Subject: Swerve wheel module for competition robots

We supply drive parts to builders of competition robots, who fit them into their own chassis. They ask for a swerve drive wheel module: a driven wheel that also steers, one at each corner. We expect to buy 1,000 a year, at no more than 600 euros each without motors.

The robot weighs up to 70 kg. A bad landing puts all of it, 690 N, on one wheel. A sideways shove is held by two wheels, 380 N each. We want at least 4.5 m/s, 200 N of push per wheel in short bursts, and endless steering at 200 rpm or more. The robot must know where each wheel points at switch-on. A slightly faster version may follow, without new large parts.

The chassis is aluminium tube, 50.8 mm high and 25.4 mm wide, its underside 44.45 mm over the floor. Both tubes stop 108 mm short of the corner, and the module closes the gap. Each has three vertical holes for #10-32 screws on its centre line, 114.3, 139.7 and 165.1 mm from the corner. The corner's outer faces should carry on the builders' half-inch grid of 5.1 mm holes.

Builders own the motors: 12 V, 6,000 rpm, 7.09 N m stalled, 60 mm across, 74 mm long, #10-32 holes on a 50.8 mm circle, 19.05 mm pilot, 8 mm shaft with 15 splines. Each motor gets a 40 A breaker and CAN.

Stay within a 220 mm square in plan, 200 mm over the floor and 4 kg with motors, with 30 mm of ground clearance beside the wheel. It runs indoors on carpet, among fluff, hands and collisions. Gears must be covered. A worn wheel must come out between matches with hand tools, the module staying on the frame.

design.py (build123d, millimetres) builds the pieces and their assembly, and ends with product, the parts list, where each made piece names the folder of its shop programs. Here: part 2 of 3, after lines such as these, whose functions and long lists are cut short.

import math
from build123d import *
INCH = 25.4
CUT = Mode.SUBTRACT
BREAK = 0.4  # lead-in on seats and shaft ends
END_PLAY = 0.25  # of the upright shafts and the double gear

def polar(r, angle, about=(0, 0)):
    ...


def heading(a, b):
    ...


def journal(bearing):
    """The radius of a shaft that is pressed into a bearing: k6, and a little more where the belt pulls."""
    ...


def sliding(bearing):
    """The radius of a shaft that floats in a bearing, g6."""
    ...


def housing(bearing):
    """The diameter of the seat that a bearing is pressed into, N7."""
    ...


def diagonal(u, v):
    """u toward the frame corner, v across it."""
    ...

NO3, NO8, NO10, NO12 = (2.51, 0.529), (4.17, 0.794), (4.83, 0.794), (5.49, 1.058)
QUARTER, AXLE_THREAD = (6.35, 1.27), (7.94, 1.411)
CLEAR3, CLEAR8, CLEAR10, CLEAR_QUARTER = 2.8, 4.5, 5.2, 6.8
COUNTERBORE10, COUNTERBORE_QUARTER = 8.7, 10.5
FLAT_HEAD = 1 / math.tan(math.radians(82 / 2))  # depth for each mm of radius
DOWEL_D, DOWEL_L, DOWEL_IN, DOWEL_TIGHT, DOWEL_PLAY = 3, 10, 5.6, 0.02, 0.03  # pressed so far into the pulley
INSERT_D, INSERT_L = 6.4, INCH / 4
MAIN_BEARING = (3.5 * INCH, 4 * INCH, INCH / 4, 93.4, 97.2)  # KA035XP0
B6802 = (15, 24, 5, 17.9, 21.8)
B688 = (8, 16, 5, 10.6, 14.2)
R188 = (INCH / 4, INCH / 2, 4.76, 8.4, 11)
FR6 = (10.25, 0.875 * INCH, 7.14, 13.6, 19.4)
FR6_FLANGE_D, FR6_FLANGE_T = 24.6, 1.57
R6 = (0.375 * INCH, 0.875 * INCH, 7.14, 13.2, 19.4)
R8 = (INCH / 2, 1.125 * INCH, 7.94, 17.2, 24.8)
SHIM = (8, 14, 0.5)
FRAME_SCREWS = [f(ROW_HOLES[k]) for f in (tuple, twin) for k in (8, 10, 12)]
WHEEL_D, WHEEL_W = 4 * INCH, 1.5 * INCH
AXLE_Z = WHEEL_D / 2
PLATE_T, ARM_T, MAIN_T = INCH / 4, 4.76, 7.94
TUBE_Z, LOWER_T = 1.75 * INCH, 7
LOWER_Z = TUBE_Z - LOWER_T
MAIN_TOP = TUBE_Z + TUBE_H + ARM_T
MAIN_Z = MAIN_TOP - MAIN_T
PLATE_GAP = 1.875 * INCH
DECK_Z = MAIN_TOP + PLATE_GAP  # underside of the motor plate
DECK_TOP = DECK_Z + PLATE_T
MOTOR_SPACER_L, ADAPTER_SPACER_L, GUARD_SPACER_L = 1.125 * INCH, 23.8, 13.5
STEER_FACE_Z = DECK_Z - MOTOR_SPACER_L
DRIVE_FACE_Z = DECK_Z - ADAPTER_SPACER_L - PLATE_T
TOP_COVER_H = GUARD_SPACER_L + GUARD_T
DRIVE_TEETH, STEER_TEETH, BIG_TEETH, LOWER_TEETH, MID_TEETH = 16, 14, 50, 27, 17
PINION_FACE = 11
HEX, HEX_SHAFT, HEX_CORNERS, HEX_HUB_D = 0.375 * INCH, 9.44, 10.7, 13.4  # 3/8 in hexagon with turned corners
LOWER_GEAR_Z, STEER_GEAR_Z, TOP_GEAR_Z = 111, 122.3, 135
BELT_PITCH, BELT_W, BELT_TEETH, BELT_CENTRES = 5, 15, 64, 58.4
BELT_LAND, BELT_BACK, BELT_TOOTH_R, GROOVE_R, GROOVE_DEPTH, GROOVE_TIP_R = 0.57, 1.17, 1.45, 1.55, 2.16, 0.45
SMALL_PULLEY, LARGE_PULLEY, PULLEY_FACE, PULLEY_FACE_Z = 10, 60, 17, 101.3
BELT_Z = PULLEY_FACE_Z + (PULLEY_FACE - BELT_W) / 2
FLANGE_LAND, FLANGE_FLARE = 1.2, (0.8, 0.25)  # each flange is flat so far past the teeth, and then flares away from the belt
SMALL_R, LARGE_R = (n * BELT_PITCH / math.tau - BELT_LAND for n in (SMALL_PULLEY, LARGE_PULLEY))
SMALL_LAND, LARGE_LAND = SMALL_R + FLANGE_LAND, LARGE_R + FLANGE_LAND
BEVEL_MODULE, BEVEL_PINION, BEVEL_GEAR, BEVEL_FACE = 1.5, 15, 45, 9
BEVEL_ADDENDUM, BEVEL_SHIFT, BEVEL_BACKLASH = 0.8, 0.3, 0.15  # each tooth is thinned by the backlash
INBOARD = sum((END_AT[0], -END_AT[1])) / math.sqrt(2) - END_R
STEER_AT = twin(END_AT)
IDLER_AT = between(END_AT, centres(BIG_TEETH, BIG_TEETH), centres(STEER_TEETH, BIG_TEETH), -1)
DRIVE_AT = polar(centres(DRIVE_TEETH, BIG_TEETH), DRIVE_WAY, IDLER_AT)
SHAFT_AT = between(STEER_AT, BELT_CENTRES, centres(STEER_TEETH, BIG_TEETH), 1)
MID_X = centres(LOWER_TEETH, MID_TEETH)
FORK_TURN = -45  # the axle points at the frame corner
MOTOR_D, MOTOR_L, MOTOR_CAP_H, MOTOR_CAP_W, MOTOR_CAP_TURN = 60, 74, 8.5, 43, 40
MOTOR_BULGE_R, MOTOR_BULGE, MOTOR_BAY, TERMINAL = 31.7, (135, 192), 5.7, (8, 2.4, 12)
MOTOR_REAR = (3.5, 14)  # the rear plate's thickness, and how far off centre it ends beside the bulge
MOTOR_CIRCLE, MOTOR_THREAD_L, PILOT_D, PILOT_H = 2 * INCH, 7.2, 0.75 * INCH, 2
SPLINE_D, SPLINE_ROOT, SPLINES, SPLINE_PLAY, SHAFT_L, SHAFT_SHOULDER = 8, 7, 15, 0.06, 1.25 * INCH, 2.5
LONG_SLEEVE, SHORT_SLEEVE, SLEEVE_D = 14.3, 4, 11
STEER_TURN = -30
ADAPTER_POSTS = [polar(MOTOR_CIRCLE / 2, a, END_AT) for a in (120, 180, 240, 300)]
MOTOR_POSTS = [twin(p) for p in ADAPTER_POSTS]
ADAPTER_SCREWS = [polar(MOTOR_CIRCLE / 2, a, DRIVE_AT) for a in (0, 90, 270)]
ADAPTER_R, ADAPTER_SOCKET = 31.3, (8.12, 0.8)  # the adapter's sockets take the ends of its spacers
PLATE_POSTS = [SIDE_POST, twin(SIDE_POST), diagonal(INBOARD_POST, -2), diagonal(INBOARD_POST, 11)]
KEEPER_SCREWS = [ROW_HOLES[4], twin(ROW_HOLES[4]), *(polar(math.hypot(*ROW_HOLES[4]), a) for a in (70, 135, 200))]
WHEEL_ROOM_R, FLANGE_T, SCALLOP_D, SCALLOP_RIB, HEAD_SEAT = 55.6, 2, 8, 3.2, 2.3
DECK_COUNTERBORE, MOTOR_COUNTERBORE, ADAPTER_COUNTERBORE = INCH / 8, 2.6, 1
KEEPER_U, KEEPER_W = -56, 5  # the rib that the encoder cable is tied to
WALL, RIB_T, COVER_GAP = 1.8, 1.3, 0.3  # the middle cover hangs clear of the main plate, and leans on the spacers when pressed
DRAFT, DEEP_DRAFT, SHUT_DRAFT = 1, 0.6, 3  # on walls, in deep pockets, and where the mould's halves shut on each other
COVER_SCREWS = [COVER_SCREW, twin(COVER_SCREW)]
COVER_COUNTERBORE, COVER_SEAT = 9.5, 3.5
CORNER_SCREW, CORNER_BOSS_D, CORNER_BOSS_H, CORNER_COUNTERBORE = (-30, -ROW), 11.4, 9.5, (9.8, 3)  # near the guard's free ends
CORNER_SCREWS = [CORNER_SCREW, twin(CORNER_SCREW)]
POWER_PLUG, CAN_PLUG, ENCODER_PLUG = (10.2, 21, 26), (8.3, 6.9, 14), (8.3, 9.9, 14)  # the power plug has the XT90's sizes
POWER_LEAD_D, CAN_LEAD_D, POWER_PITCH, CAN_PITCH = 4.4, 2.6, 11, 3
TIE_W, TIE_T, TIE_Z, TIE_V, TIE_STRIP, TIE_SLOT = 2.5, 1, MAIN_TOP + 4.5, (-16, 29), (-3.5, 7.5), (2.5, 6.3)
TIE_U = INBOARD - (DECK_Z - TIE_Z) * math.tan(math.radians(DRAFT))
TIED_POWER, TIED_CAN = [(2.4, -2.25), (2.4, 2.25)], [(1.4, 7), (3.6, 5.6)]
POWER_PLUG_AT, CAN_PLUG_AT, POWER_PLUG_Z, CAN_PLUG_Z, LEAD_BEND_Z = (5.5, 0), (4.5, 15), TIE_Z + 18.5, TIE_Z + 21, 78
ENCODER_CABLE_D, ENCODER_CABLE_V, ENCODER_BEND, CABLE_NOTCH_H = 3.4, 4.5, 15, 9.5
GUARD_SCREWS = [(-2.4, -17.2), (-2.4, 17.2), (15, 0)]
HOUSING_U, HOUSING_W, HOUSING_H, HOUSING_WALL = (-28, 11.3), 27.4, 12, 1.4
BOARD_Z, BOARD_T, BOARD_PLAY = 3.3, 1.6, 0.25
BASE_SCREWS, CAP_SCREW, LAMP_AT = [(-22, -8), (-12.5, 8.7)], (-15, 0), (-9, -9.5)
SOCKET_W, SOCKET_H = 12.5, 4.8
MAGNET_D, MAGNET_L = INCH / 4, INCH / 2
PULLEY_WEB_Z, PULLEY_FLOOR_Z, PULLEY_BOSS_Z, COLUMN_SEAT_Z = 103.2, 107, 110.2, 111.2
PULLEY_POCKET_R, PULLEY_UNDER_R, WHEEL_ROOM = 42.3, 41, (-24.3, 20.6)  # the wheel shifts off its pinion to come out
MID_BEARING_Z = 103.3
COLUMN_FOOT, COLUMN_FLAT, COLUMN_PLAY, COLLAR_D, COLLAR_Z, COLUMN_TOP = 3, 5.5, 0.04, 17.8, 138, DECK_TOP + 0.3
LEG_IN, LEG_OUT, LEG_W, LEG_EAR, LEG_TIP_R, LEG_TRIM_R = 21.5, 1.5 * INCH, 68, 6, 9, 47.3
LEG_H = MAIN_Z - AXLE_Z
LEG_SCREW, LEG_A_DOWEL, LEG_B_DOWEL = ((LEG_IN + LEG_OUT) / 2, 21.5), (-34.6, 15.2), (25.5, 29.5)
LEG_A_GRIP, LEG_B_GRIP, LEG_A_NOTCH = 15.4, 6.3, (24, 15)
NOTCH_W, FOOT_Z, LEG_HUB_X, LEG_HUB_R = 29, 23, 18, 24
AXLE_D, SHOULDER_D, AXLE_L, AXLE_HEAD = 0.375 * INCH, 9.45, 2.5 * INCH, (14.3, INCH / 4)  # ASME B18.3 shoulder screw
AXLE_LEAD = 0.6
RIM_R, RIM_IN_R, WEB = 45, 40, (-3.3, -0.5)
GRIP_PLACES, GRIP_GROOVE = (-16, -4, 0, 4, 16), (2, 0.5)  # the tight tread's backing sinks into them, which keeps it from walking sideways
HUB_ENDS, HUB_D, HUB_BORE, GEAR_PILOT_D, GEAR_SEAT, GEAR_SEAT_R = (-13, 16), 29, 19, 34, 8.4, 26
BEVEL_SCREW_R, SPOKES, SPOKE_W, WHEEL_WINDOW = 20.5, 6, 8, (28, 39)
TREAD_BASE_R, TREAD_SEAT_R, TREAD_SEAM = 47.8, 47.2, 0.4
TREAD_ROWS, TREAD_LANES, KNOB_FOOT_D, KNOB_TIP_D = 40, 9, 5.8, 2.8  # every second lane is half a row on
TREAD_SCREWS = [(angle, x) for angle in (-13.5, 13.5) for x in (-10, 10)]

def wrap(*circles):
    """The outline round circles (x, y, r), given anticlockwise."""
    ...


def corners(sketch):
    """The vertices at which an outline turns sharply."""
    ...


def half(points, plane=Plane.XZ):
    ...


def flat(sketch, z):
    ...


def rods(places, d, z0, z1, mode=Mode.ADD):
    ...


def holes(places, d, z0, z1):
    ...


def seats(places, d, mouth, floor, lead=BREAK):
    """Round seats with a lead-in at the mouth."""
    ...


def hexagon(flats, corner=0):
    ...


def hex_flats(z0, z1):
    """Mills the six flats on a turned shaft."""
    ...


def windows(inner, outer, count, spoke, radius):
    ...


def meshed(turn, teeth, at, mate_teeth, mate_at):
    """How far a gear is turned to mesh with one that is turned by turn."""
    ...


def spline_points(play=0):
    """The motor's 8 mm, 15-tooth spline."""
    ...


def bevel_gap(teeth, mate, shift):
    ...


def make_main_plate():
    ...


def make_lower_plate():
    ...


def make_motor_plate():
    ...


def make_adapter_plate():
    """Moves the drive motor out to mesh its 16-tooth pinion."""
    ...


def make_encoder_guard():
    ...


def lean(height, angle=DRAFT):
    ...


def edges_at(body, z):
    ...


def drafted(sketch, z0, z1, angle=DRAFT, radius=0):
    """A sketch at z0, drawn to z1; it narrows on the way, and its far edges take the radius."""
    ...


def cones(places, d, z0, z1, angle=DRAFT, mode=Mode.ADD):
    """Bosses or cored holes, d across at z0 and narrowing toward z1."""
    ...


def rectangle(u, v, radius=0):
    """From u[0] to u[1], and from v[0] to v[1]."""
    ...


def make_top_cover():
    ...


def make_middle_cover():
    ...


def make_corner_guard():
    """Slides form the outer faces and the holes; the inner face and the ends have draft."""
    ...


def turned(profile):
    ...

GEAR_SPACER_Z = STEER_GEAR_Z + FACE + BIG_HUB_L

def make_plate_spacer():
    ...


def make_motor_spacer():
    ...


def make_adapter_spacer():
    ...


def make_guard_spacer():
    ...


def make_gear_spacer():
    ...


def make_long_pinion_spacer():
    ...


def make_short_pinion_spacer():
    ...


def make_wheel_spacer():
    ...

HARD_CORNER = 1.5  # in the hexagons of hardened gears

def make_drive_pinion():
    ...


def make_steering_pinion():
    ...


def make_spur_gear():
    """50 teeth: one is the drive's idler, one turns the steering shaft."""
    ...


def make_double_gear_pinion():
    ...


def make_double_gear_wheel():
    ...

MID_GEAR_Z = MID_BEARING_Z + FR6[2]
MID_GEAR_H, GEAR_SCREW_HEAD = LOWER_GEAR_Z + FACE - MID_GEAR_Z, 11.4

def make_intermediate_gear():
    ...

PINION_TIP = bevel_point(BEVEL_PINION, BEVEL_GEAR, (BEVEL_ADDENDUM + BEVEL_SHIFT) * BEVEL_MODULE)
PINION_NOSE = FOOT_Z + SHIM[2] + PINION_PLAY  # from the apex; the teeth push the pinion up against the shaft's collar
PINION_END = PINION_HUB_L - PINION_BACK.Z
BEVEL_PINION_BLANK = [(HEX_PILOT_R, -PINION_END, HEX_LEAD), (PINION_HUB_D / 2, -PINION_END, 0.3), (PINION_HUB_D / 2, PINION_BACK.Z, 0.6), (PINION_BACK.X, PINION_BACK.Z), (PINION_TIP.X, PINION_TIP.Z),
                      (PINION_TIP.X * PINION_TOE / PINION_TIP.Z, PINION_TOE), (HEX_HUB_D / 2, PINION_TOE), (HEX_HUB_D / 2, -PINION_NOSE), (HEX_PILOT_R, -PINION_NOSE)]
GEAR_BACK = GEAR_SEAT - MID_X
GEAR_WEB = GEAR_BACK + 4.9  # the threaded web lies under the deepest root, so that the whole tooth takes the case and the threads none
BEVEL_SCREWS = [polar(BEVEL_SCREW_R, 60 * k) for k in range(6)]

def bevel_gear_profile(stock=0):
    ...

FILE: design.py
def make_bevel_pinion():
    with BuildPart() as gear:
        revolve(half(BEVEL_PINION_BLANK), Axis.Z)
        gap = bevel_gap(BEVEL_PINION, BEVEL_GEAR, BEVEL_SHIFT)
        with PolarLocations(0, BEVEL_PINION):
            add(gap, mode=CUT)
        extrude(hexagon(HEX, HARD_CORNER), amount=-PINION_END, mode=CUT)
    return gear.part


def make_bevel_gear():
    with BuildPart() as gear:
        revolve(half(bevel_gear_profile()), Axis.Z)
        gap = bevel_gap(BEVEL_GEAR, BEVEL_PINION, -BEVEL_SHIFT)
        with PolarLocations(0, BEVEL_GEAR):
            add(gap, mode=CUT)
        holes(BEVEL_SCREWS, NO10[0], GEAR_BACK, GEAR_WEB)
    return gear.part


# The intermediate shaft's heights count from the axle.
MID_COLLAR, MID_JOURNAL = PINION_END, (MID_BEARING_Z - AXLE_Z, MID_GEAR_Z - AXLE_Z)
MID_END, MID_THREAD_L = MID_JOURNAL[1] + MID_GEAR_H - 3.7, 14
MID_SHAFT = [(0, FOOT_Z - B688[2]), (sliding(B688), FOOT_Z - B688[2], BREAK), (sliding(B688), PINION_NOSE + 0.2), (FR6[0] / 2, PINION_NOSE + 0.2, 0.7), (FR6[0] / 2, MID_COLLAR),
             (INCH / 4, MID_COLLAR, 0.2), (INCH / 4, MID_JOURNAL[0], 0.2), (journal(FR6), MID_JOURNAL[0]), (journal(FR6), MID_END, 0.7), (0, MID_END)]


def make_intermediate_shaft():
    with BuildPart() as shaft:
        revolve(half(MID_SHAFT), Axis.Z)
        hex_flats(PINION_NOSE, MID_COLLAR)
        hex_flats(MID_JOURNAL[1], MID_END)
        holes([(0, 0)], NO12[0], MID_END - MID_THREAD_L, MID_END)
    return shaft.part


# The upright shafts' heights count from the top of the main plate. They turn under a load that stands still, so both bearings are pressed on and slide in the plates.
IDLER_HEX, SHOULDER_R, UPPER_SHOULDER = TOP_GEAR_Z - MAIN_TOP, 5.2, PLATE_GAP - END_PLAY
SHAFT_TOP = UPPER_SHOULDER + B688[2]
UPPER_JOURNAL = [(journal(B688), UPPER_SHOULDER), (journal(B688), SHAFT_TOP, BREAK), (0, SHAFT_TOP)]
IDLER_SHAFT = [(0, -B688[2]), (journal(B688), -B688[2], BREAK), (journal(B688), 0), (SHOULDER_R, 0), (SHOULDER_R + 1.1, 2), (SHOULDER_R + 1.1, IDLER_HEX, 0.2), (HEX_CORNERS / 2, IDLER_HEX),
               (HEX_CORNERS / 2, UPPER_SHOULDER, 0.3), *UPPER_JOURNAL]


def make_idler_shaft():
    with BuildPart() as shaft:
        revolve(half(IDLER_SHAFT), Axis.Z)
        hex_flats(IDLER_HEX, PLATE_GAP)
    return shaft.part


SMALL_FOOT = PULLEY_FACE_Z - MAIN_TOP
SMALL_TOP = SMALL_FOOT + PULLEY_FACE
STEER_HEX = (STEER_GEAR_Z - MAIN_TOP, GEAR_SPACER_Z - MAIN_TOP - 0.3)
STEERING_SHAFT = [(0, -R188[2]), (journal(R188), -R188[2], BREAK), (journal(R188), 0), (R188[3] / 2 - 0.1, 0), (R188[3] / 2 - 0.1, SMALL_FOOT), (SMALL_LAND, SMALL_FOOT), (SMALL_LAND, SMALL_TOP),
                  (SMALL_LAND + FLANGE_FLARE[0], SMALL_TOP + FLANGE_FLARE[1]), (SMALL_LAND + FLANGE_FLARE[0], SMALL_TOP + 1.2), (INCH / 4, SMALL_TOP + 1.2), (INCH / 4, STEER_HEX[0], 0.2),
                  (HEX_CORNERS / 2, STEER_HEX[0]), (HEX_CORNERS / 2, STEER_HEX[1], 0.3), (HEX_SHAFT / 2 - 0.05, STEER_HEX[1]), (HEX_SHAFT / 2 - 0.05, UPPER_SHOULDER), *UPPER_JOURNAL]


def groove_centre(r):
    return r - GROOVE_DEPTH + GROOVE_R


def pulley_outline(r, count, spread=0, turn=0):
    """HTD grooves with round tips, the first on +X; spread over so many degrees a groove takes two belt teeth."""
    centre, tip_centre, apart = groove_centre(r), r - GROOVE_TIP_R, GROOVE_R + GROOVE_TIP_R
    aside = spread / 2 + math.degrees(math.acos((centre ** 2 + tip_centre ** 2 - apart ** 2) / (2 * centre * tip_centre)))
    with BuildLine() as pitch:
        for side in (-1, 1):
            groove_at, tip_at = polar(centre, side * spread / 2), polar(tip_centre, side * aside)
            floor, wall = polar(r - GROOVE_DEPTH, side * spread / 2), polar(GROOVE_R, heading(groove_at, tip_at), groove_at)
            TangentArc(floor, wall, tangent=polar(side, 90 + side * spread / 2))
            TangentArc(polar(r, side * aside), wall, tangent=polar(-side, 90 + side * aside))
        if spread:
            CenterArc((0, 0), r - GROOVE_DEPTH, -spread / 2, spread)
        CenterArc((0, 0), r, aside, 360 / count - 2 * aside)
    return Face(Wire([edge.rotate(Axis.Z, turn + k * 360 / count) for k in range(count) for edge in pitch.edges()]))


def cut_grooves(outline, blank_r, z):
    waste = Face(Wire.make_circle(blank_r + FLANGE_FLARE[0]), [outline.outer_wire()])
    extrude(flat(waste, z), amount=PULLEY_FACE, dir=(0, 0, 1), mode=CUT)


def small_pulley():
    return pulley_outline(SMALL_R, SMALL_PULLEY)


def make_steering_shaft():
    with BuildPart() as shaft:
        revolve(half(STEERING_SHAFT), Axis.Z)
        hex_flats(*STEER_HEX)
        cut_grooves(small_pulley(), SMALL_LAND, SMALL_FOOT)
    return shaft.part


# ---------------------------------------------------------------- the steered fork; X lies along the axle

# The pulley's heights count from its underside.
WEB_H, FLOOR_H, BOSS_H, SEAT_H, FLANGE_H = (z - MAIN_Z for z in (PULLEY_WEB_Z, PULLEY_FLOOR_Z, PULLEY_BOSS_Z, COLUMN_SEAT_Z, PULLEY_FACE_Z))
PULLEY_H, FLANGE_SEAT_H, COLUMN_HEAD = FLANGE_H + PULLEY_FACE, MID_BEARING_Z + FR6_FLANGE_T - MAIN_Z, (11.1, 3.35)
PULLEY_BLANK = [(0, 0), (journal(MAIN_BEARING), 0, BREAK), (journal(MAIN_BEARING), MAIN_BEARING[2]), (MAIN_BEARING[3] / 2 - 0.2, MAIN_BEARING[2]), (MAIN_BEARING[3] / 2 - 0.2, FLANGE_H - 0.9),
                (LARGE_LAND + FLANGE_FLARE[0], FLANGE_H - 0.9), (LARGE_LAND + FLANGE_FLARE[0], FLANGE_H - FLANGE_FLARE[1]), (LARGE_LAND, FLANGE_H), (LARGE_LAND, PULLEY_H), (0, PULLEY_H)]
BELT_TURN = heading((0, 0), SHAFT_AT)
GROOVE_TURN = BELT_TURN + 180 + 180 / LARGE_PULLEY - FORK_TURN
LEG_A_SCREWS, LEG_B_SCREWS = ([(way * LEG_SCREW[0], side * LEG_SCREW[1]) for side in (-1, 1)] for way in (-1, 1))
LEG_A_DOWELS, LEG_B_DOWELS = ([(x, side * y) for side in (-1, 1)] for x, y in (LEG_A_DOWEL, LEG_B_DOWEL))


def column_foot(play=0):
    """Round with one flat, so that the magnet keeps its angle to the fork."""
    with BuildSketch() as foot:
        Circle(sliding(B6802) + play)
        with Locations((-COLUMN_FLAT - play, 0)):
            Rectangle(B6802[0], B6802[0], align=(Align.MAX, Align.CENTER), mode=CUT)
        fillet(corners(foot), 1.7 + play)
    return foot.sketch


def wheel_room():
    with BuildSketch() as room:
        with Locations((sum(WHEEL_ROOM) / 2, 0)):
            Rectangle(WHEEL_ROOM[1] - WHEEL_ROOM[0], 2 * PULLEY_UNDER_R + 2)
        Rectangle(2 * PULLEY_UNDER_R + 2, LEG_A_NOTCH[0], align=(Align.MAX, Align.CENTER))
        Circle(PULLEY_UNDER_R, mode=Mode.INTERSECT)
        with Locations((MID_X, 0)):
            Circle(FR6_FLANGE_D / 2 + 0.3)
        fillet(corners(room), 4.5)
    return room.sketch


def gear_room():
    with BuildSketch() as room:
        Circle(PULLEY_POCKET_R)
        add(wrap((0, 0, COLLAR_D / 2 + 1), (MID_X, 0, FR6[1] / 2 + 3.6)), mode=CUT)
        with Locations((PULLEY_POCKET_R, 0)):
            Rectangle(2 * (PULLEY_POCKET_R - MID_X), FR6[1] + 7.2, mode=CUT)
        fillet(corners(room), 4.5)
    return room.sketch


def large_pulley():
    """Every second tooth is left out, so that an end mill passes between the others."""
    return pulley_outline(LARGE_R, LARGE_PULLEY // 2, 360 / LARGE_PULLEY, GROOVE_TURN)


def make_base_pulley():
    with BuildPart() as pulley:
        revolve(half(PULLEY_BLANK), Axis.Z)
        cut_grooves(large_pulley(), LARGE_LAND, FLANGE_H)
        holes([(0, 0)], 2 * PULLEY_POCKET_R, BOSS_H, PULLEY_H)
        extrude(flat(gear_room(), FLOOR_H), amount=BOSS_H - FLOOR_H, mode=CUT)
        rods([(0, 0)], COLLAR_D, BOSS_H, SEAT_H)
        extrude(flat(column_foot(COLUMN_PLAY), SEAT_H), amount=-COLUMN_FOOT, mode=CUT)
        chamfer(pulley.faces().filter_by(Plane.XY).sort_by_distance((0, COLLAR_D / 2, SEAT_H))[0].inner_wires().edges(), BREAK)
        extrude(wheel_room(), amount=WEB_H, mode=CUT)
        holes([(MID_X, 0)], FR6_FLANGE_D + 0.4, WEB_H, FLANGE_SEAT_H)
        seats([(MID_X, 0)], housing(FR6), FLANGE_SEAT_H, BOSS_H, 0.3)
        holes([(0, 0)], CLEAR_QUARTER, WEB_H, SEAT_H)
        holes([(0, 0)], COLUMN_HEAD[0] + 0.6, WEB_H, WEB_H + COLUMN_HEAD[1])
        holes(LEG_A_SCREWS, QUARTER[0], 0, FLOOR_H)
        holes(LEG_B_SCREWS, CLEAR_QUARTER, 0, FLOOR_H)
        holes(LEG_B_SCREWS, COUNTERBORE_QUARTER, LEG_B_GRIP, FLOOR_H)
        seats(LEG_A_DOWELS + LEG_B_DOWELS, DOWEL_D - DOWEL_TIGHT, 0, DOWEL_IN, 0.3)
    return pulley.part


COLUMN_Z = COLUMN_SEAT_Z - COLUMN_FOOT
COLUMN_L, COLUMN_THREAD_L, COLUMN_FLAT_L = COLUMN_TOP - COLUMN_Z, 16.5, COLUMN_FOOT + 0.3
COLLAR = (COLLAR_Z + END_PLAY - COLUMN_Z, DECK_Z - END_PLAY - COLUMN_Z)
COLUMN = [(0, 0), (sliding(B6802), 0, BREAK), (sliding(B6802), COLLAR[0]), (COLLAR_D / 2, COLLAR[0], 0.2), (COLLAR_D / 2, COLLAR[1], 0.2),
          (sliding(B6802), COLLAR[1]), (sliding(B6802), COLUMN_L, BREAK), (0, COLUMN_L)]


def make_centre_column():
    with BuildPart() as column:
        revolve(half(COLUMN), Axis.Z)
        with BuildSketch():
            Circle(COLLAR_D)
            add(column_foot(), mode=CUT)
        extrude(amount=COLUMN_FLAT_L, mode=CUT)
        holes([(0, 0)], QUARTER[0], 0, COLUMN_THREAD_L)
        holes([(0, 0)], MAGNET_D + 0.05, COLUMN_L - MAGNET_L, COLUMN_L)
    return column.part


def leg_outline(notch_w, notch_floor):
    """A V with two prongs, seen along the axle, which is its origin."""
    with BuildSketch() as outline:
        add(wrap((0, 0, LEG_TIP_R), (LEG_W / 2 - 4, LEG_H - LEG_EAR, 4), (LEG_W / 2, LEG_H, 0), (-LEG_W / 2, LEG_H, 0), (4 - LEG_W / 2, LEG_H - LEG_EAR, 4)))
        with Locations((0, notch_floor)):
            RectangleRounded(notch_w, LEG_H, 4.5, align=(Align.CENTER, Align.MIN), mode=CUT)
    return outline.sketch


def along_axle(d, x0, x1, mode=Mode.ADD):
    with Locations(((x0 + x1) / 2, 0, 0)):
        Cylinder(d / 2, abs(x1 - x0), rotation=(0, 90, 0), mode=mode)


def axle_mouth(x):
    """The lead-in where the axle enters a leg."""
    with Locations((x + AXLE_LEAD / 2, 0, 0)):
        Cone(AXLE_D / 2 + AXLE_LEAD, AXLE_D / 2, AXLE_LEAD, rotation=(0, 90, 0), mode=CUT)


def make_fork_leg_a():
    """Carries the axle's head; its boss spaces the wheel."""
    with BuildPart() as leg:
        extrude(Plane.YZ.offset(-LEG_OUT) * leg_outline(*LEG_A_NOTCH), amount=LEG_OUT - LEG_IN)
        along_axle(R6[3], -LEG_IN, HUB_ENDS[0])
        along_axle(AXLE_D, -LEG_OUT, 0, CUT)
        axle_mouth(-LEG_OUT)
        rods([(0, 0)], 2 * LEG_TRIM_R, -LEG_H, LEG_H, Mode.INTERSECT)
        holes(LEG_A_SCREWS, CLEAR_QUARTER, 0, LEG_H)
        holes(LEG_A_SCREWS, COUNTERBORE_QUARTER, 0, LEG_H - LEG_A_GRIP)
        seats(LEG_A_DOWELS, DOWEL_D + DOWEL_PLAY, LEG_H, LEG_H - DOWEL_L / 2, 0.3)
    return leg.part


LEG_B_THREAD_L, AXLE_END = 11.5, AXLE_L - LEG_OUT + 0.6  # the shoulder stops short of its seat's floor
SHIELD_R, SHIELD_T, SHIELD_FOOT = 40, 2, 35 - AXLE_Z  # ends as high over the floor as the frame screws' heads
PINION_ROOM = MID_X + PINION_TIP.X + 0.7  # the pinion reaches out past the leg, under a cover


def shield_outline():
    """Covers the bevel gear's face on both sides of the leg, seen along the axle."""
    with BuildSketch() as outline:
        Circle(SHIELD_R)
        with Locations((0, SHIELD_FOOT)):
            Rectangle(2 * SHIELD_R, SHIELD_R, align=(Align.CENTER, Align.MAX), mode=CUT)
        fillet(corners(outline), 3)
        with Locations((0, FOOT_Z - 1)):  # clear of the pinion's notch; the leg fills the rest
            Rectangle(NOTCH_W + 2, SHIELD_R, align=(Align.CENTER, Align.MIN), mode=CUT)
    return outline.sketch


def make_fork_leg_b():
    """Takes the axle's thread and the bevel pinion's foot bearing, and shields the bevel pair."""
    with BuildPart() as leg:
        extrude(Plane.YZ.offset(LEG_IN) * leg_outline(NOTCH_W, FOOT_Z), amount=LEG_OUT - LEG_IN)
        with BuildSketch(Plane.YZ.offset(LEG_HUB_X)):
            add(leg_outline(NOTCH_W, FOOT_Z))
            Circle(LEG_HUB_R, mode=Mode.INTERSECT)
        extrude(amount=LEG_IN - LEG_HUB_X)
        extrude(Plane.YZ.offset(LEG_IN) * shield_outline(), amount=SHIELD_T)
        for grow, end, mode in ((SHIELD_T, PINION_ROOM + SHIELD_T, Mode.ADD), (0, PINION_ROOM, CUT)):  # the pinion's cover, then the room in it
            with BuildSketch(Plane.YZ.offset(LEG_OUT)):
                with Locations((0, FOOT_Z - grow)):
                    RectangleRounded(NOTCH_W + 2 * grow, LEG_H, 4.5 + grow, align=(Align.CENTER, Align.MIN))
            extrude(amount=end - LEG_OUT, mode=mode)
        along_axle(AXLE_D, LEG_HUB_X, AXLE_END, CUT)
        axle_mouth(LEG_HUB_X)
        along_axle(AXLE_THREAD[0], AXLE_END, LEG_OUT, CUT)
        rods([(0, 0)], 2 * LEG_TRIM_R, -LEG_H, LEG_H, Mode.INTERSECT)
        seats([(MID_X, 0)], housing(B688), FOOT_Z, FOOT_Z - B688[2], 0.3)
        holes([(MID_X, 0)], B688[4] - 1, FOOT_Z - B688[2] - 1, FOOT_Z)
        holes(LEG_B_SCREWS, QUARTER[0], LEG_H - LEG_B_THREAD_L, LEG_H)
        seats(LEG_B_DOWELS, DOWEL_D + DOWEL_PLAY, LEG_H, LEG_H - DOWEL_L / 2, 0.3)
    return leg.part


# ---------------------------------------------------------------- wheel; Z lies along the axle

PILOT_R = GEAR_PILOT_D / 2 - 0.04
WHEEL_BORE = [(housing(R8) / 2, HUB_ENDS[1], BREAK), (housing(R8) / 2, HUB_ENDS[1] - R8[2]), (HUB_BORE / 2, HUB_ENDS[1] - R8[2]), (HUB_BORE / 2, HUB_ENDS[0] + R6[2]), (housing(R6) / 2, HUB_ENDS[0] + R6[2]), (housing(R6) / 2, HUB_ENDS[0], BREAK)]
WHEEL = [(HUB_D / 2, HUB_ENDS[0]), (HUB_D / 2, WEB[0]), (RIM_IN_R, WEB[0]), (RIM_IN_R, -WHEEL_W / 2), (RIM_R, -WHEEL_W / 2, BREAK), (RIM_R, WHEEL_W / 2, BREAK), (RIM_IN_R, WHEEL_W / 2), (RIM_IN_R, WEB[1]),
         (GEAR_SEAT_R, WEB[1]), (GEAR_SEAT_R, GEAR_SEAT), (PILOT_R, GEAR_SEAT), (PILOT_R, HUB_ENDS[1], BREAK), *WHEEL_BORE]


def on_rim(angle, along, r):
    """A place on the rim whose Z points outward."""
    return Rot(0, 0, angle) * Pos(r, 0, along) * Rot(0, 90, 0)


def wheel_windows():
    return windows(*WHEEL_WINDOW, SPOKES, SPOKE_W, 4.2)


def make_wheel():
    with BuildPart() as wheel:
        revolve(half(WHEEL), Axis.Z)
        with BuildSketch(Plane.XZ):
            with Locations(*((RIM_R, along) for along in GRIP_PLACES)):
                Rectangle(2 * GRIP_GROOVE[1], GRIP_GROOVE[0])
        revolve(axis=Axis.Z, mode=CUT)
        extrude(flat(wheel_windows(), WEB[0]), amount=WEB[1] - WEB[0], mode=CUT)
        holes(BEVEL_SCREWS, CLEAR10, WEB[0], GEAR_SEAT)
        with Locations(*(on_rim(*p, (RIM_R + RIM_IN_R) / 2) for p in TREAD_SCREWS)):
            Cylinder(NO10[0] / 2, RIM_R - RIM_IN_R + 1, mode=CUT)
    return wheel.part


def make_tread():
    """Roughtop strip, slit through its outer knobs, cut 2% short and pulled tight; its ends meet between the screws, whose heads sink into the rubber, drawn as seats"""
    foot, lanes = TREAD_BASE_R - 0.2, [WHEEL_W * (k / (TREAD_LANES - 1) - 0.5) for k in range(TREAD_LANES)]
    with BuildPart() as tread:
        rods([(0, 0)], 2 * TREAD_BASE_R, -WHEEL_W / 2, WHEEL_W / 2)
        with Locations(*(on_rim(360 * (row + (k + 1) % 2 / 2) / TREAD_ROWS, along, foot) for k, along in enumerate(lanes) for row in range(TREAD_ROWS))):
            Cone(KNOB_FOOT_D / 2, KNOB_TIP_D / 2, AXLE_Z - foot, align=(Align.CENTER, Align.CENTER, Align.MIN))
        with BuildSketch():
            Circle(WHEEL_D)
            Circle(RIM_R, mode=CUT)
            Rectangle(WHEEL_D, TREAD_SEAM, align=(Align.MIN, Align.CENTER), mode=CUT)
        extrude(amount=WHEEL_W / 2, both=True, mode=Mode.INTERSECT)
        with Locations(*(on_rim(*p, TREAD_SEAT_R) for p in TREAD_SCREWS)):
            Cylinder(CLEAR10 / 2, 8, mode=CUT)
            Cylinder(4.9, 5, align=(Align.CENTER, Align.CENTER, Align.MIN), mode=CUT)
    return tread.part


# ---------------------------------------------------------------- encoder, in (u, v)

BOARD_TOP = BOARD_Z + BOARD_T
BOARD_INSET = HOUSING_WALL + BOARD_PLAY
CAP_BOSS_D, CAP_H = 6.4, HOUSING_H - BOARD_TOP
BASE_RIM = BOARD_TOP - COVER_GAP  # the cap bears on the board, not on this rim


def housing_outline(inset=0):
    with BuildSketch() as outline:
        with Locations((sum(HOUSING_U) / 2, 0)):
            RectangleRounded(HOUSING_U[1] - HOUSING_U[0] - 2 * inset, HOUSING_W - 2 * inset, max(3.5 - inset, 0.8))
    return outline.sketch


def boss_root(housing, z):
    return ShapeList(edges_at(housing, z)).sort_by_distance((*CAP_SCREW, z))[0]


def make_encoder_base():
    with BuildPart() as base:
        add(drafted(housing_outline(), BASE_RIM, 0))
        add(drafted(housing_outline(HOUSING_WALL), BASE_RIM, BOARD_Z), mode=CUT)
        add(drafted(housing_outline(BOARD_INSET + 0.7), BOARD_Z, HOUSING_WALL, radius=HOUSING_WALL / 2), mode=CUT)
        cones([CAP_SCREW], CAP_BOSS_D, HOUSING_WALL, BOARD_Z)
        fillet(boss_root(base, HOUSING_WALL), HOUSING_WALL / 2)
        holes([(0, 0)], B6802[0] + 2, 0, HOUSING_WALL)
        holes([*BASE_SCREWS, CAP_SCREW], CLEAR3, 0, BOARD_Z)
    return base.part


def socket_notch():
    """The plug's way in."""
    half_w = SOCKET_W / 2 + lean(SOCKET_H, SHUT_DRAFT)
    return drafted(rectangle((HOUSING_U[0] - 2 * HOUSING_WALL, HOUSING_U[0] + 2 * HOUSING_WALL), (-half_w, half_w)), 0, SOCKET_H, SHUT_DRAFT)


def make_encoder_cap():
    roof = CAP_H - HOUSING_WALL
    with BuildPart() as cap:
        add(drafted(housing_outline(), 0, CAP_H))
        add(drafted(housing_outline(HOUSING_WALL), 0, roof, radius=HOUSING_WALL / 2), mode=CUT)
        cones([CAP_SCREW], CAP_BOSS_D, roof, 0)
        fillet(boss_root(cap, roof), HOUSING_WALL / 2)
        cones([CAP_SCREW], CLEAR3 + 2 * lean(CAP_H), 0, CAP_H, mode=CUT)
        holes([LAMP_AT], 2.5, roof, CAP_H)  # the status lamp's window
        add(socket_notch(), mode=CUT)
    return cap.part


def make_encoder_board():
    with BuildPart() as board:
        extrude(housing_outline(BOARD_INSET), amount=BOARD_T)
        holes([CAP_SCREW], CLEAR3, 0, BOARD_T)
    return board.part


# ---------------------------------------------------------------- bought parts

def terminal_block(grow=0):
    with BuildPart() as block:
        with Locations(Rot(0, 0, MOTOR_CAP_TURN) * Pos(-MOTOR_D / 2 + 0.6 - grow, -MOTOR_BAY, -MOTOR_L)):
            Box(TERMINAL[0] + grow, *TERMINAL[1:], align=Align.MIN)
    return block.part


def make_motor():
    """Brushless motor with its controller in the rear cap; the face is z = 0."""
    can = MOTOR_L - MOTOR_CAP_H - MOTOR_REAR[0]
    with BuildPart() as motor:
        rods([(0, 0)], MOTOR_D, -can, 0)
        with BuildSketch():
            with BuildLine():
                bulge = CenterArc((0, 0), MOTOR_BULGE_R, MOTOR_BULGE[0] + 4, MOTOR_BULGE[1] - MOTOR_BULGE[0] - 8)
                Polyline(bulge @ 1, polar(MOTOR_D / 2 - 1, MOTOR_BULGE[1] + 2), polar(MOTOR_D / 2 - 1, MOTOR_BULGE[0] - 2), bulge @ 0)
            make_face()
        extrude(amount=-can)
        with BuildSketch(Plane.XY.offset(-can).rotated((0, 0, MOTOR_CAP_TURN))):
            Circle(MOTOR_D / 2)
            with Locations((0, MOTOR_REAR[1])):
                Rectangle(MOTOR_D, MOTOR_D, align=(Align.CENTER, Align.MIN), mode=CUT)
        extrude(amount=-MOTOR_REAR[0])
        with BuildSketch(Plane.XY.offset(-MOTOR_L).rotated((0, 0, MOTOR_CAP_TURN))):
            Circle(MOTOR_D / 2)
            Rectangle(MOTOR_D + 2, MOTOR_CAP_W, mode=Mode.INTERSECT)
            with Locations((0, -MOTOR_BAY)):
                Rectangle(MOTOR_D, MOTOR_D, align=(Align.MAX, Align.MIN), mode=CUT)
        extrude(amount=MOTOR_L - can)
        add(terminal_block(2), mode=CUT)
        rods([(0, 0)], PILOT_D, 0, PILOT_H)
        holes([(0, 0)], SLEEVE_D + 0.1, -10, PILOT_H)
        holes(MOTOR_HOLES, NO10[0], -MOTOR_THREAD_L, 0)
    return motor.part


MOTOR_HOLES = [polar(MOTOR_CIRCLE / 2, 30 * k) for k in range(12) if k != 5]


def make_motor_terminal():
    return terminal_block()


def make_motor_shaft():
    with BuildPart() as shaft:
        rods([(0, 0)], SLEEVE_D, -9.9, SHAFT_SHOULDER)
        with BuildSketch():
            Polygon(*spline_points(), align=None)
        extrude(amount=SHAFT_L)
        revolve(half([(SPLINE_D / 2 + 0.1, SHAFT_L - 0.6), (SPLINE_D / 2 + 0.1, SHAFT_L), (SPLINE_ROOT / 2, SHAFT_L)]), Axis.Z, mode=CUT)
        holes([(0, 0)], NO10[0], SHAFT_L - 9.5, SHAFT_L)
    return shaft.part


def make_belt():
    """The large pulley is at the origin, the small one on +X."""
    lean = math.asin((LARGE_R - SMALL_R) / BELT_CENTRES)
    run, small, large = BELT_CENTRES * math.cos(lean), SMALL_R + BELT_LAND, LARGE_R + BELT_LAND
    touch, sunk = 90 - math.degrees(lean), GROOVE_DEPTH - 0.1 - BELT_TOOTH_R

    def tooth(s):
        """s along the pitch line from behind the small pulley."""
        arc = small * math.radians(touch)
        if s < arc:
            return polar(SMALL_R - sunk, math.degrees(s / small), (BELT_CENTRES, 0))
        if s < arc + run:
            return polar(s - arc, touch + 90, polar(SMALL_R - sunk, touch, (BELT_CENTRES, 0)))
        return polar(LARGE_R - sunk, touch + math.degrees((s - arc - run) / large))

    teeth = [tooth(k * BELT_PITCH) for k in range(BELT_TEETH // 2 + 1)]
    with BuildPart() as belt:
        with BuildSketch():
            add(wrap((0, 0, large + BELT_BACK), (BELT_CENTRES, 0, small + BELT_BACK)))
            add(wrap((0, 0, LARGE_R), (BELT_CENTRES, 0, SMALL_R)), mode=CUT)
            with Locations(*teeth, *((x, -y) for x, y in teeth[1:-1])):
                Circle(BELT_TOOTH_R)
        extrude(amount=BELT_W)
    return belt.part


def inner_ring(size):
    bore, _, width, over, _ = size
    return turned([(bore / 2, 0, 0.2), (over / 2, 0), (over / 2, width), (bore / 2, width, 0.2)])


def outer_ring(size, flange=False):
    """Drawn in one with the balls and both shields"""
    _, outside, width, over, inside = size
    foot = [(FR6_FLANGE_D / 2, 0), (FR6_FLANGE_D / 2, FR6_FLANGE_T), (outside / 2, FR6_FLANGE_T)] if flange else [(outside / 2, 0, 0.2)]
    return turned([(inside / 2, 0), *foot, (outside / 2, width, 0.2), (inside / 2, width), (inside / 2, width - 0.3), (over / 2 + 0.05, width - 0.3), (over / 2 + 0.05, 0.3), (inside / 2, 0.3)])


def ring(bore, outside, width):
    return turned([(bore / 2, 0), (outside / 2, 0), (outside / 2, width), (bore / 2, width)])


def make_insert():
    """Tapered like its cored hole; the wide end is up."""
    return turned([(NO10[0] / 2, 0), (INSERT_D / 2 - lean(INSERT_L), 0), (INSERT_D / 2, INSERT_L), (NO10[0] / 2, INSERT_L)])


def pin(d, length, lead=0.3):
    return turned([(0, 0), (d / 2, 0, lead), (d / 2, length, lead), (0, length)])


def make_screw(thread, inches, form, head_d, head_h, key):
    """The head bears on z = 0 (a flat head's top lies there), the shank points down."""
    r, length = thread[0] / 2, inches * INCH
    top = 0 if form == "flat" else head_h
    with BuildPart() as screw:
        with BuildSketch(Plane.XZ):
            with BuildLine():
                if form == "flat":
                    Polyline((0, -length), (r, -length), (r, (r - head_d / 2) * FLAT_HEAD), (head_d / 2, 0), (0, 0), close=True)
                elif form == "button":
                    Polyline((key * 0.65, top), (0, top), (0, -length), (r, -length), (r, 0), (head_d / 2, 0), (head_d / 2, top / 6))
                    RadiusArc((head_d / 2, top / 6), (key * 0.65, top), -head_d * 0.55)
                else:
                    Polyline((0, -length), (r, -length), (r, 0), (head_d / 2, 0), (head_d / 2, top - 0.3), (head_d / 2 - 0.3, top), (0, top), close=True)
            make_face()
        revolve(axis=Axis.Z)
        extrude(flat(hexagon(key), top), amount=-0.6 * head_h, mode=CUT)
    return screw.part

def make_axle_bolt():
    with BuildPart() as bolt:
        revolve(half([(0, -AXLE_L - INCH / 2), (AXLE_THREAD[0] / 2, -AXLE_L - INCH / 2, 0.5), (AXLE_THREAD[0] / 2, -AXLE_L), (SHOULDER_D / 2, -AXLE_L, 0.2), (SHOULDER_D / 2, 0),
                      (AXLE_HEAD[0] / 2, 0), (AXLE_HEAD[0] / 2, AXLE_HEAD[1], 0.5), (0, AXLE_HEAD[1])]), Axis.Z)
        extrude(flat(hexagon(4.76), AXLE_HEAD[1]), amount=-3.5, mode=CUT)
    return bolt.part


def plug(size, ways):
    """A keyed housing; its leads enter at z = 0."""
    thick, wide, long = size
    with BuildPart() as body:
        Box(thick, wide, long, align=(Align.CENTER, Align.CENTER, Align.MIN))
        with BuildSketch(Plane.XY.offset(long)) as mouths:
            with GridLocations(thick / ways[0] - 0.4, wide / ways[1] - 0.3, *ways):
                Rectangle(thick / ways[0] - 1.4, wide / ways[1] - 1.2)
            chamfer(mouths.vertices().group_by(Axis.X)[0], 0.6)
        extrude(amount=-8, mode=CUT)
    return body.part


def tie_band(inner, plane=Plane.XY):
    """A cable tie's strap, drawn tight round circles (x, y, r)."""
    with BuildSketch(plane) as strap:
        add(wrap(*((x, y, r + TIE_T) for x, y, r in inner)))
        add(wrap(*inner), mode=CUT)
    return strap.sketch


def make_cable_tie():
    """Round the keeper and the cable on it; the plate's top is z = 0."""
    side, low = KEEPER_W / 2 - 0.1, 0.1 - PLATE_T
    inner = [(-side, low, 0.15), (side, low, 0.15), (side, -0.1, 0.15), (0, ENCODER_CABLE_D / 2 + 0.2, ENCODER_CABLE_D / 2 + 0.1), (-side, -0.1, 0.15)]
    with BuildPart() as tie:
        extrude(tie_band(inner, Plane.YZ), amount=TIE_W / 2, both=True)
        with Locations((0, -KEEPER_W / 2 - 2.4, 2.4)):
            Box(4.5, 4.5, 3.5)
    return tie.part


def make_lead_tie():
    """Through two slots of the middle cover and round a motor's four leads; X points out from the cover's wall."""
    first, last = ((0.1 - WALL, edge + way * 0.1, 0.17) for edge, way in zip(TIE_STRIP, (1, -1)))
    inner = [first, (*TIED_POWER[0], POWER_LEAD_D / 2 + 0.1), *((*p, CAN_LEAD_D / 2 + 0.1) for p in TIED_CAN[::-1]), last]
    with BuildPart() as tie:
        extrude(tie_band(inner), amount=TIE_W / 2, both=True)
        with Locations((TIED_POWER[0][0] + POWER_LEAD_D / 2 + TIE_T / 2, 0, 0)):
            Box(3.5, 4.5, 4.5, align=(Align.MIN, Align.CENTER, Align.CENTER))
    return tie.part


# name: thread, length in inches, head form, head diameter, head height, key
SOCKET10, BUTTON10, SOCKET_QUARTER, BUTTON3 = ("socket", 7.9, 4.8, 3.97), ("button", 9.2, 2.6, 3.18), ("socket", 9.5, 6.35, 4.76), ("button", 4.8, 1.3, 1.59)
SCREWS = {"Frame screw": (NO10, 2.5, *SOCKET10), "Plate screw": (NO10, 2.25, *SOCKET10), "Motor screw": (NO10, 1.5, *SOCKET10), "Adapter screw": (NO10, 1.375, *SOCKET10),
          "Cover screw": (NO10, 0.75, *SOCKET10), "Corner screw": (NO10, 0.375, *BUTTON10), "Short screw": (NO10, 0.5, *SOCKET10), "Button screw": (NO10, 0.25, *BUTTON10), "Bevel gear screw": (NO10, 0.75, *BUTTON10),
          "Guard screw": (NO8, 0.875, "button", 7.9, 2.2, 2.38), "Leg A screw": (QUARTER, 1, *SOCKET_QUARTER), "Leg B screw": (QUARTER, 0.625, *SOCKET_QUARTER),
          "Column screw": (QUARTER, 0.625, "button", *COLUMN_HEAD, 3.97), "Gear screw": (NO12, 0.625, "flat", GEAR_SCREW_HEAD, 3, 3.18),
          "Encoder screw": (NO3, 0.1875, *BUTTON3), "Encoder cap screw": (NO3, 0.625, *BUTTON3)}

if __name__ == "__main__":
    def at(p, z, turn=0):
        return Pos(p[0], p[1], z) * Rot(0, 0, turn)

    def up(p, z):
        """For a screw that goes in from below."""
        return Pos(p[0], p[1], z) * Rot(180, 0, 0)

    def by_tie(k, p):
        """A place beside the strip of wall that motor k's leads are tied to."""
        return TIE_U - p[0], TIE_V[k] - p[1]

    O = (0, 0)
    fork = Rot(0, 0, FORK_TURN)
    axle = fork * Pos(0, 0, AXLE_Z)
    hub = axle * Rot(0, 90, 0) * Rot(0, 0, 180)
    mid = axle * Pos(MID_X, 0, 0)
    encoder = fork * Pos(0, 0, DECK_TOP)
    double_turn = meshed(0, MID_TEETH, (MID_X, 0), LOWER_TEETH, O) + FORK_TURN
    idler_turn = meshed(double_turn, BIG_TEETH, O, BIG_TEETH, IDLER_AT)
    drive_rotor = at(DRIVE_AT, DRIVE_FACE_Z, meshed(idler_turn, BIG_TEETH, IDLER_AT, DRIVE_TEETH, DRIVE_AT))
    steer_rotor = at(STEER_AT, STEER_FACE_Z, meshed(BELT_TURN, BIG_TEETH, SHAFT_AT, STEER_TEETH, STEER_AT))
    motors = [at(DRIVE_AT, DRIVE_FACE_Z), at(STEER_AT, STEER_FACE_Z, STEER_TURN)]
    lead_heights = [face + MOTOR_CAP_H / 2 - MOTOR_L for face in (DRIVE_FACE_Z, STEER_FACE_Z)]
    encoder_lead_end = (INBOARD - ENCODER_BEND / 2, ENCODER_CABLE_V), DECK_Z - 2
    sleeves_top = SHAFT_SHOULDER + LONG_SLEEVE + PINION_FACE + SHORT_SLEEVE
    places_6802 = [at(O, COLUMN_SEAT_Z), at(O, COLLAR_Z - B6802[2]), at(O, DECK_Z)]
    places_688 = [at(IDLER_AT, MAIN_TOP - B688[2]), at(IDLER_AT, DECK_Z - END_PLAY), at(SHAFT_AT, DECK_Z - END_PLAY), mid * at(O, FOOT_Z - B688[2])]
    buttons = [*(up(p, MAIN_Z) for p in KEEPER_SCREWS), *(rotor * at(O, sleeves_top) for rotor in (drive_rotor, steer_rotor)), *(hub * on_rim(*p, TREAD_SEAT_R) for p in TREAD_SCREWS)]

    screw = {name: make_screw(*sizes) for name, sizes in SCREWS.items()}
    motor, terminal, motor_shaft, spur_gear = make_motor(), make_motor_terminal(), make_motor_shaft(), make_spur_gear()
    plate_spacer, motor_spacer, adapter_spacer, guard_spacer = make_plate_spacer(), make_motor_spacer(), make_adapter_spacer(), make_guard_spacer()
    long_spacer, short_spacer = make_long_pinion_spacer(), make_short_pinion_spacer()
    insert, dowel = make_insert(), pin(DOWEL_D, DOWEL_L)
    power_plug, can_plug, lead_tie = plug(POWER_PLUG, (1, 2)), plug(CAN_PLUG, (2, 2)), make_lead_tie()
    outer_6802, inner_6802, outer_688, inner_688 = outer_ring(B6802), inner_ring(B6802), outer_ring(B688), inner_ring(B688)

    assembly = Compound(children=[
        at(O, MAIN_Z) * make_main_plate(),  # Main plate-1
        at(O, LOWER_Z) * make_lower_plate(),  # Lower plate-1
        at(O, DECK_Z) * make_motor_plate(),  # Motor plate-1
        at(DRIVE_AT, DRIVE_FACE_Z) * make_adapter_plate(),  # Adapter plate-1
        at(O, DECK_TOP) * make_top_cover(),  # Top cover-1
        at(O, MAIN_TOP) * make_middle_cover(),  # Middle cover-1
        at(O, TUBE_Z) * make_corner_guard(),  # Corner guard-1
        *[at(p, MAIN_TOP) * plate_spacer for p in PLATE_POSTS],  # Plate spacer
        *[at(p, STEER_FACE_Z) * motor_spacer for p in MOTOR_POSTS],  # Motor spacer
        *[at(p, DRIVE_FACE_Z + PLATE_T - ADAPTER_SOCKET[1]) * adapter_spacer for p in ADAPTER_POSTS],  # Adapter spacer
        *[place * motor for place in motors],  # Motor
        *[place * terminal for place in motors],  # Motor CAN terminal
        *[place * motor_shaft for place in (drive_rotor, steer_rotor)],  # Motor shaft
        drive_rotor * at(O, SHAFT_SHOULDER + LONG_SLEEVE) * make_drive_pinion(),  # Drive pinion-1
        steer_rotor * at(O, SHAFT_SHOULDER) * make_steering_pinion(),  # Steering pinion-1
        drive_rotor * at(O, SHAFT_SHOULDER) * long_spacer,  # Long pinion spacer-1
        steer_rotor * at(O, SHAFT_SHOULDER + PINION_FACE) * long_spacer,  # Long pinion spacer-2
        *[place * at(O, sleeves_top - SHORT_SLEEVE) * short_spacer for place in (drive_rotor, steer_rotor)],  # Short pinion spacer
        at(IDLER_AT, MAIN_TOP, idler_turn) * make_idler_shaft(),  # Idler shaft-1
        at(IDLER_AT, TOP_GEAR_Z, idler_turn) * spur_gear,  # Spur gear-1
        at(SHAFT_AT, MAIN_TOP, BELT_TURN) * make_steering_shaft(),  # Steering shaft with pulley-1
        at(SHAFT_AT, STEER_GEAR_Z, BELT_TURN) * spur_gear,  # Spur gear-2
        at(SHAFT_AT, GEAR_SPACER_Z) * make_gear_spacer(),  # Gear spacer-1
        at(O, BELT_Z, BELT_TURN) * make_belt(),  # Timing belt-1
        at(O, MAIN_Z, FORK_TURN) * make_base_pulley(),  # Base pulley-1
        at(O, COLUMN_Z, FORK_TURN) * make_centre_column(),  # Centre column-1
        at(O, COLUMN_TOP - MAGNET_L) * pin(MAGNET_D, MAGNET_L),  # Magnet-1
        at(O, LOWER_GEAR_Z, double_turn) * make_double_gear_wheel(),  # Double gear wheel-1
        at(O, LOWER_GEAR_Z, double_turn) * make_double_gear_pinion(),  # Double gear pinion-1
        mid * make_intermediate_shaft(),  # Intermediate shaft-1
        mid * at(O, MID_JOURNAL[1]) * make_intermediate_gear(),  # Intermediate gear-1
        mid * up(O, 0) * make_bevel_pinion(),  # Bevel pinion-1
        mid * at(O, FOOT_Z) * ring(*SHIM),  # Shim-1
        axle * make_fork_leg_a(),  # Fork leg A-1
        axle * make_fork_leg_b(),  # Fork leg B-1
        *[fork * at(p, MAIN_Z + DOWEL_IN - DOWEL_L) * dowel for p in LEG_A_DOWELS + LEG_B_DOWELS],  # Dowel
        hub * up(O, -LEG_OUT) * make_axle_bolt(),  # Axle shoulder screw-1
        hub * at(O, HUB_ENDS[1]) * make_wheel_spacer(),  # Wheel spacer-1
        hub * make_wheel(),  # Wheel-1
        hub * make_tread(),  # Tread-1
        hub * at(O, MID_X) * make_bevel_gear(),  # Bevel gear-1
        at(O, MAIN_Z) * outer_ring(MAIN_BEARING),  # Main bearing outer ring-1
        at(O, MAIN_Z) * inner_ring(MAIN_BEARING),  # Main bearing inner ring-1
        *[place * outer_6802 for place in places_6802],  # Bearing 6802 outer ring
        *[place * inner_6802 for place in places_6802],  # Bearing 6802 inner ring
        *[place * outer_688 for place in places_688],  # Bearing 688 outer ring
        *[place * inner_688 for place in places_688],  # Bearing 688 inner ring
        at(SHAFT_AT, MAIN_TOP - R188[2]) * outer_ring(R188),  # Bearing R188 outer ring-1
        at(SHAFT_AT, MAIN_TOP - R188[2]) * inner_ring(R188),  # Bearing R188 inner ring-1
        mid * at(O, MID_JOURNAL[0]) * outer_ring(FR6, flange=True),  # Flanged bearing outer ring-1
        mid * at(O, MID_JOURNAL[0]) * inner_ring(FR6),  # Flanged bearing inner ring-1
        hub * at(O, HUB_ENDS[0]) * outer_ring(R6),  # Bearing R6 outer ring-1
        hub * at(O, HUB_ENDS[0]) * inner_ring(R6),  # Bearing R6 inner ring-1
        hub * at(O, HUB_ENDS[1] - R8[2]) * outer_ring(R8),  # Bearing R8 outer ring-1
        hub * at(O, HUB_ENDS[1] - R8[2]) * inner_ring(R8),  # Bearing R8 inner ring-1
        encoder * make_encoder_base(),  # Encoder base-1
        encoder * at(O, BOARD_Z) * make_encoder_board(),  # Encoder board-1
        encoder * at(O, BOARD_TOP) * make_encoder_cap(),  # Encoder cap-1
        encoder * at(O, GUARD_SPACER_L) * make_encoder_guard(),  # Encoder guard-1
        *[encoder * at(p, 0) * guard_spacer for p in GUARD_SCREWS],  # Guard spacer
        encoder * at((KEEPER_U, 0), 0) * make_cable_tie(),  # Cable tie-1
        *[fork * at((TIE_U, v), TIE_Z, 180) * lead_tie for v in TIE_V],  # Lead tie
        *[fork * at(by_tie(k, POWER_PLUG_AT), POWER_PLUG_Z) * power_plug for k in range(2)],  # Power plug
        *[fork * at(by_tie(k, CAN_PLUG_AT), CAN_PLUG_Z) * can_plug for k in range(2)],  # CAN plug
        fork * up(*encoder_lead_end) * plug(ENCODER_PLUG, (2, 3)),  # Encoder plug-1
        *[at(p, DECK_Z - INSERT_L) * insert for p in COVER_SCREWS],  # Threaded insert
        *[up(p, TUBE_Z + INSERT_L) * insert for p in CORNER_SCREWS],  # Threaded insert
        *[up(p, LOWER_Z + HEAD_SEAT) * screw["Frame screw"] for p in FRAME_SCREWS],  # Frame screw
        *[at(p, DECK_TOP - DECK_COUNTERBORE) * screw["Plate screw"] for p in PLATE_POSTS],  # Plate screw
        *[at(p, DECK_TOP - MOTOR_COUNTERBORE) * screw["Motor screw"] for p in MOTOR_POSTS],  # Motor screw
        *[at(p, DECK_TOP - ADAPTER_COUNTERBORE) * screw["Adapter screw"] for p in ADAPTER_POSTS],  # Adapter screw
        *[at(p, DECK_TOP + COVER_SEAT) * screw["Cover screw"] for p in COVER_SCREWS],  # Cover screw
        *[at(p, DRIVE_FACE_Z + PLATE_T) * screw["Short screw"] for p in ADAPTER_SCREWS],  # Short screw
        *[up(p, LOWER_Z + CORNER_COUNTERBORE[1]) * screw["Corner screw"] for p in CORNER_SCREWS],  # Corner screw
        *[place * screw["Button screw"] for place in buttons],  # Button screw
        *[hub * up(p, WEB[0]) * screw["Bevel gear screw"] for p in BEVEL_SCREWS],  # Bevel gear screw
        *[encoder * at(p, TOP_COVER_H) * screw["Guard screw"] for p in GUARD_SCREWS],  # Guard screw
        *[fork * up(p, MAIN_Z - LEG_A_GRIP) * screw["Leg A screw"] for p in LEG_A_SCREWS],  # Leg A screw
        *[fork * at(p, MAIN_Z + LEG_B_GRIP) * screw["Leg B screw"] for p in LEG_B_SCREWS],  # Leg B screw
        up(O, PULLEY_WEB_Z + COLUMN_HEAD[1]) * screw["Column screw"],  # Column screw-1
        mid * at(O, MID_JOURNAL[1] + MID_GEAR_H) * screw["Gear screw"],  # Gear screw-1
        *[encoder * at(p, HOUSING_WALL) * screw["Encoder screw"] for p in BASE_SCREWS],  # Encoder screw
        encoder * at(CAP_SCREW, HOUSING_H) * screw["Encoder cap screw"],  # Encoder cap screw-1
    ])

    def made(name, material, finish, **more):
        return {name: {"folder": name.lower().replace(" ", "_"), "material": material, "finish": finish, **more}}

    def thread(size, start, end, male=False):
        return {"male": male, "d": size[0], "pitch": size[1], "from": list(start), "to": list(end)}

    def bearing(name, bought, grams):
        return {f"{name} {ring} ring": {"bought": bought, "material": "bearing steel", "finish": "ground steel", "grams": round(grams * share, 1)} for ring, share in (("outer", 0.65), ("inner", 0.35))}

    def bought_screw(name, size, inches, form, head_d, head_h, key):
        label = {NO3: "#3-48", NO8: "#8-32", NO10: "#10-32", NO12: "#12-24", QUARTER: "1/4-20"}[size]
        lock = "" if size == NO3 else ", nylon patch" if name in ("Frame screw", "Plate screw", "Cover screw", "Corner screw") else ", thread lock"
        first = (size[0] - head_d) / 2 * FLAT_HEAD if form == "flat" else -max(inches * INCH - 30, 0)
        return {name: {"bought": f"{label} x {inches} in {form} head cap screw, hexagon socket, 12.9{lock}", "material": "alloy steel", "finish": "blackened steel",
                       "threads": [thread(size, (0, 0, first), (0, 0, -inches * INCH), True)]}}

    def copies(name, first, last=None):
        return [f"{name}-{k}" for k in (range(first, last + 1) if last else range(1, first + 1))]

    def rings(name, k=1):
        return [f"{name} outer ring-{k}", f"{name} inner ring-{k}"]

    def put(names, way, travel=60):
        return {"put": [names] if isinstance(names, str) else names, "from": way, "travel": travel}

    def hinge(name, on, p, z, axis=(0, 0, 1)):
        return {"name": name, "type": "hinge", "on": on, "moves": name, "at": [p[0], p[1], z], "axis": list(axis)}

    def point(u, v, z):
        return [*diagonal(u, v), z]

    AL7075, AL6061, GEAR_STEEL, NYLON = "aluminium 7075-T6", "aluminium 6061-T6", "case-hardening steel 16MnCr5", "PA6-GF30"
    MOTOR = "brushless motor 12 V 1100 W, 6000 rpm, 7.09 N m stall, with CAN controller and rotor encoder inside, 60 x 74"
    ABOVE, BELOW, OUTWARD, INWARD = [0, 0, 1], [0, 0, -1], point(1, 0, 0), point(-1, 0, 0)
    STEER_RATIO = BIG_TEETH / STEER_TEETH * LARGE_PULLEY / SMALL_PULLEY
    DRIVE_RATIO = BIG_TEETH / DRIVE_TEETH * MID_TEETH / LOWER_TEETH * BEVEL_GEAR / BEVEL_PINION
    NM_PER_AMP, FREE_SPEED = 0.0194, 6000 * 6
    STEER_AMPS, DRIVE_AMPS = (20, 40), (40, 120)  # the controllers' limits, lasting and peak
    EFFICIENCY = 0.9

    def drive_lead(angle):
        return [["frame", [*polar(MOTOR_D / 2, angle, DRIVE_AT), lead_heights[0]], [*polar(1, angle), 0]]]

    def steer_lead(across):
        turn = MOTOR_CAP_TURN + STEER_TURN
        start = polar(across, turn + 90, STEER_AT)
        return [["frame", [*polar(-out, turn, start), lead_heights[1]], [*polar(-1, turn), 0]] for out in (0, MOTOR_D / 2)]

    def cable(d, colour, *through):
        return {"d": d, "finish": f"{colour} rubber", "through": list(through)}

    def motor_leads(k, *starts):
        """Red, black, CAN in and CAN out: from the motor's cap up the inboard side, through their tie and into the two plugs."""
        rising = lambda p, z: ["frame", point(*by_tie(k, p), z), ABOVE]
        plugs = [(POWER_PLUG_AT, POWER_PLUG_Z, POWER_PITCH), (CAN_PLUG_AT, CAN_PLUG_Z, -CAN_PITCH)]
        poles = [rising((out, along + way * pitch / 2), z) for (out, along), z, pitch in plugs for way in (-1, 1)]
        kinds = [(POWER_LEAD_D, "red"), (POWER_LEAD_D, "black"), (CAN_LEAD_D, "yellow"), (CAN_LEAD_D, "yellow")]
        return [cable(*kind, *start, rising(tied, LEAD_BEND_Z), rising(tied, TIE_Z), pole) for kind, start, tied, pole in zip(kinds, starts, TIED_POWER + TIED_CAN, poles)]

    def fit(d, p, z, size, position=None):
        """A seat or journal of diameter d about p, at the height z."""
        return {"at": [p[0], p[1] + d / 2, z], "size": size, "ra": 0.8, **({"position": position} if position else {})}

    def level(r, z, place):
        return {"at": [0, r, z], "place": place}

    def held(*features, datums=None):
        return {"general": "ISO 2768-mK", **({"datums": datums} if datums else {}), "features": list(features)}

    product = {
        "name": "Swerve drive wheel module",
        "yearly": 1000,
        "pieces": {
            **made("Main plate", AL7075, "aluminium"), **made("Lower plate", AL7075, "aluminium"), **made("Motor plate", AL7075, "aluminium"),
            **made("Adapter plate", AL6061, "aluminium"), **made("Encoder guard", AL6061, "aluminium"),
            **made("Top cover", NYLON, "black plastic"), **made("Middle cover", NYLON, "black plastic"), **made("Corner guard", NYLON, "black plastic"),
            **made("Encoder base", "ABS", "black plastic"), **made("Encoder cap", "ABS", "black plastic"), **made("Encoder board", "FR4", "green"),
            **made("Plate spacer", AL6061, "aluminium"), **made("Motor spacer", AL6061, "aluminium"), **made("Adapter spacer", AL6061, "aluminium"),
            **made("Guard spacer", AL6061, "aluminium"), **made("Gear spacer", AL6061, "aluminium"), **made("Wheel spacer", AL7075, "aluminium"),
            **made("Long pinion spacer", "acetal (POM)", "black plastic"), **made("Short pinion spacer", "acetal (POM)", "black plastic"),
            **made("Drive pinion", GEAR_STEEL, "blackened steel"), **made("Steering pinion", GEAR_STEEL, "blackened steel"),
            **made("Double gear wheel", GEAR_STEEL, "blackened steel"), **made("Double gear pinion", GEAR_STEEL, "blackened steel"),
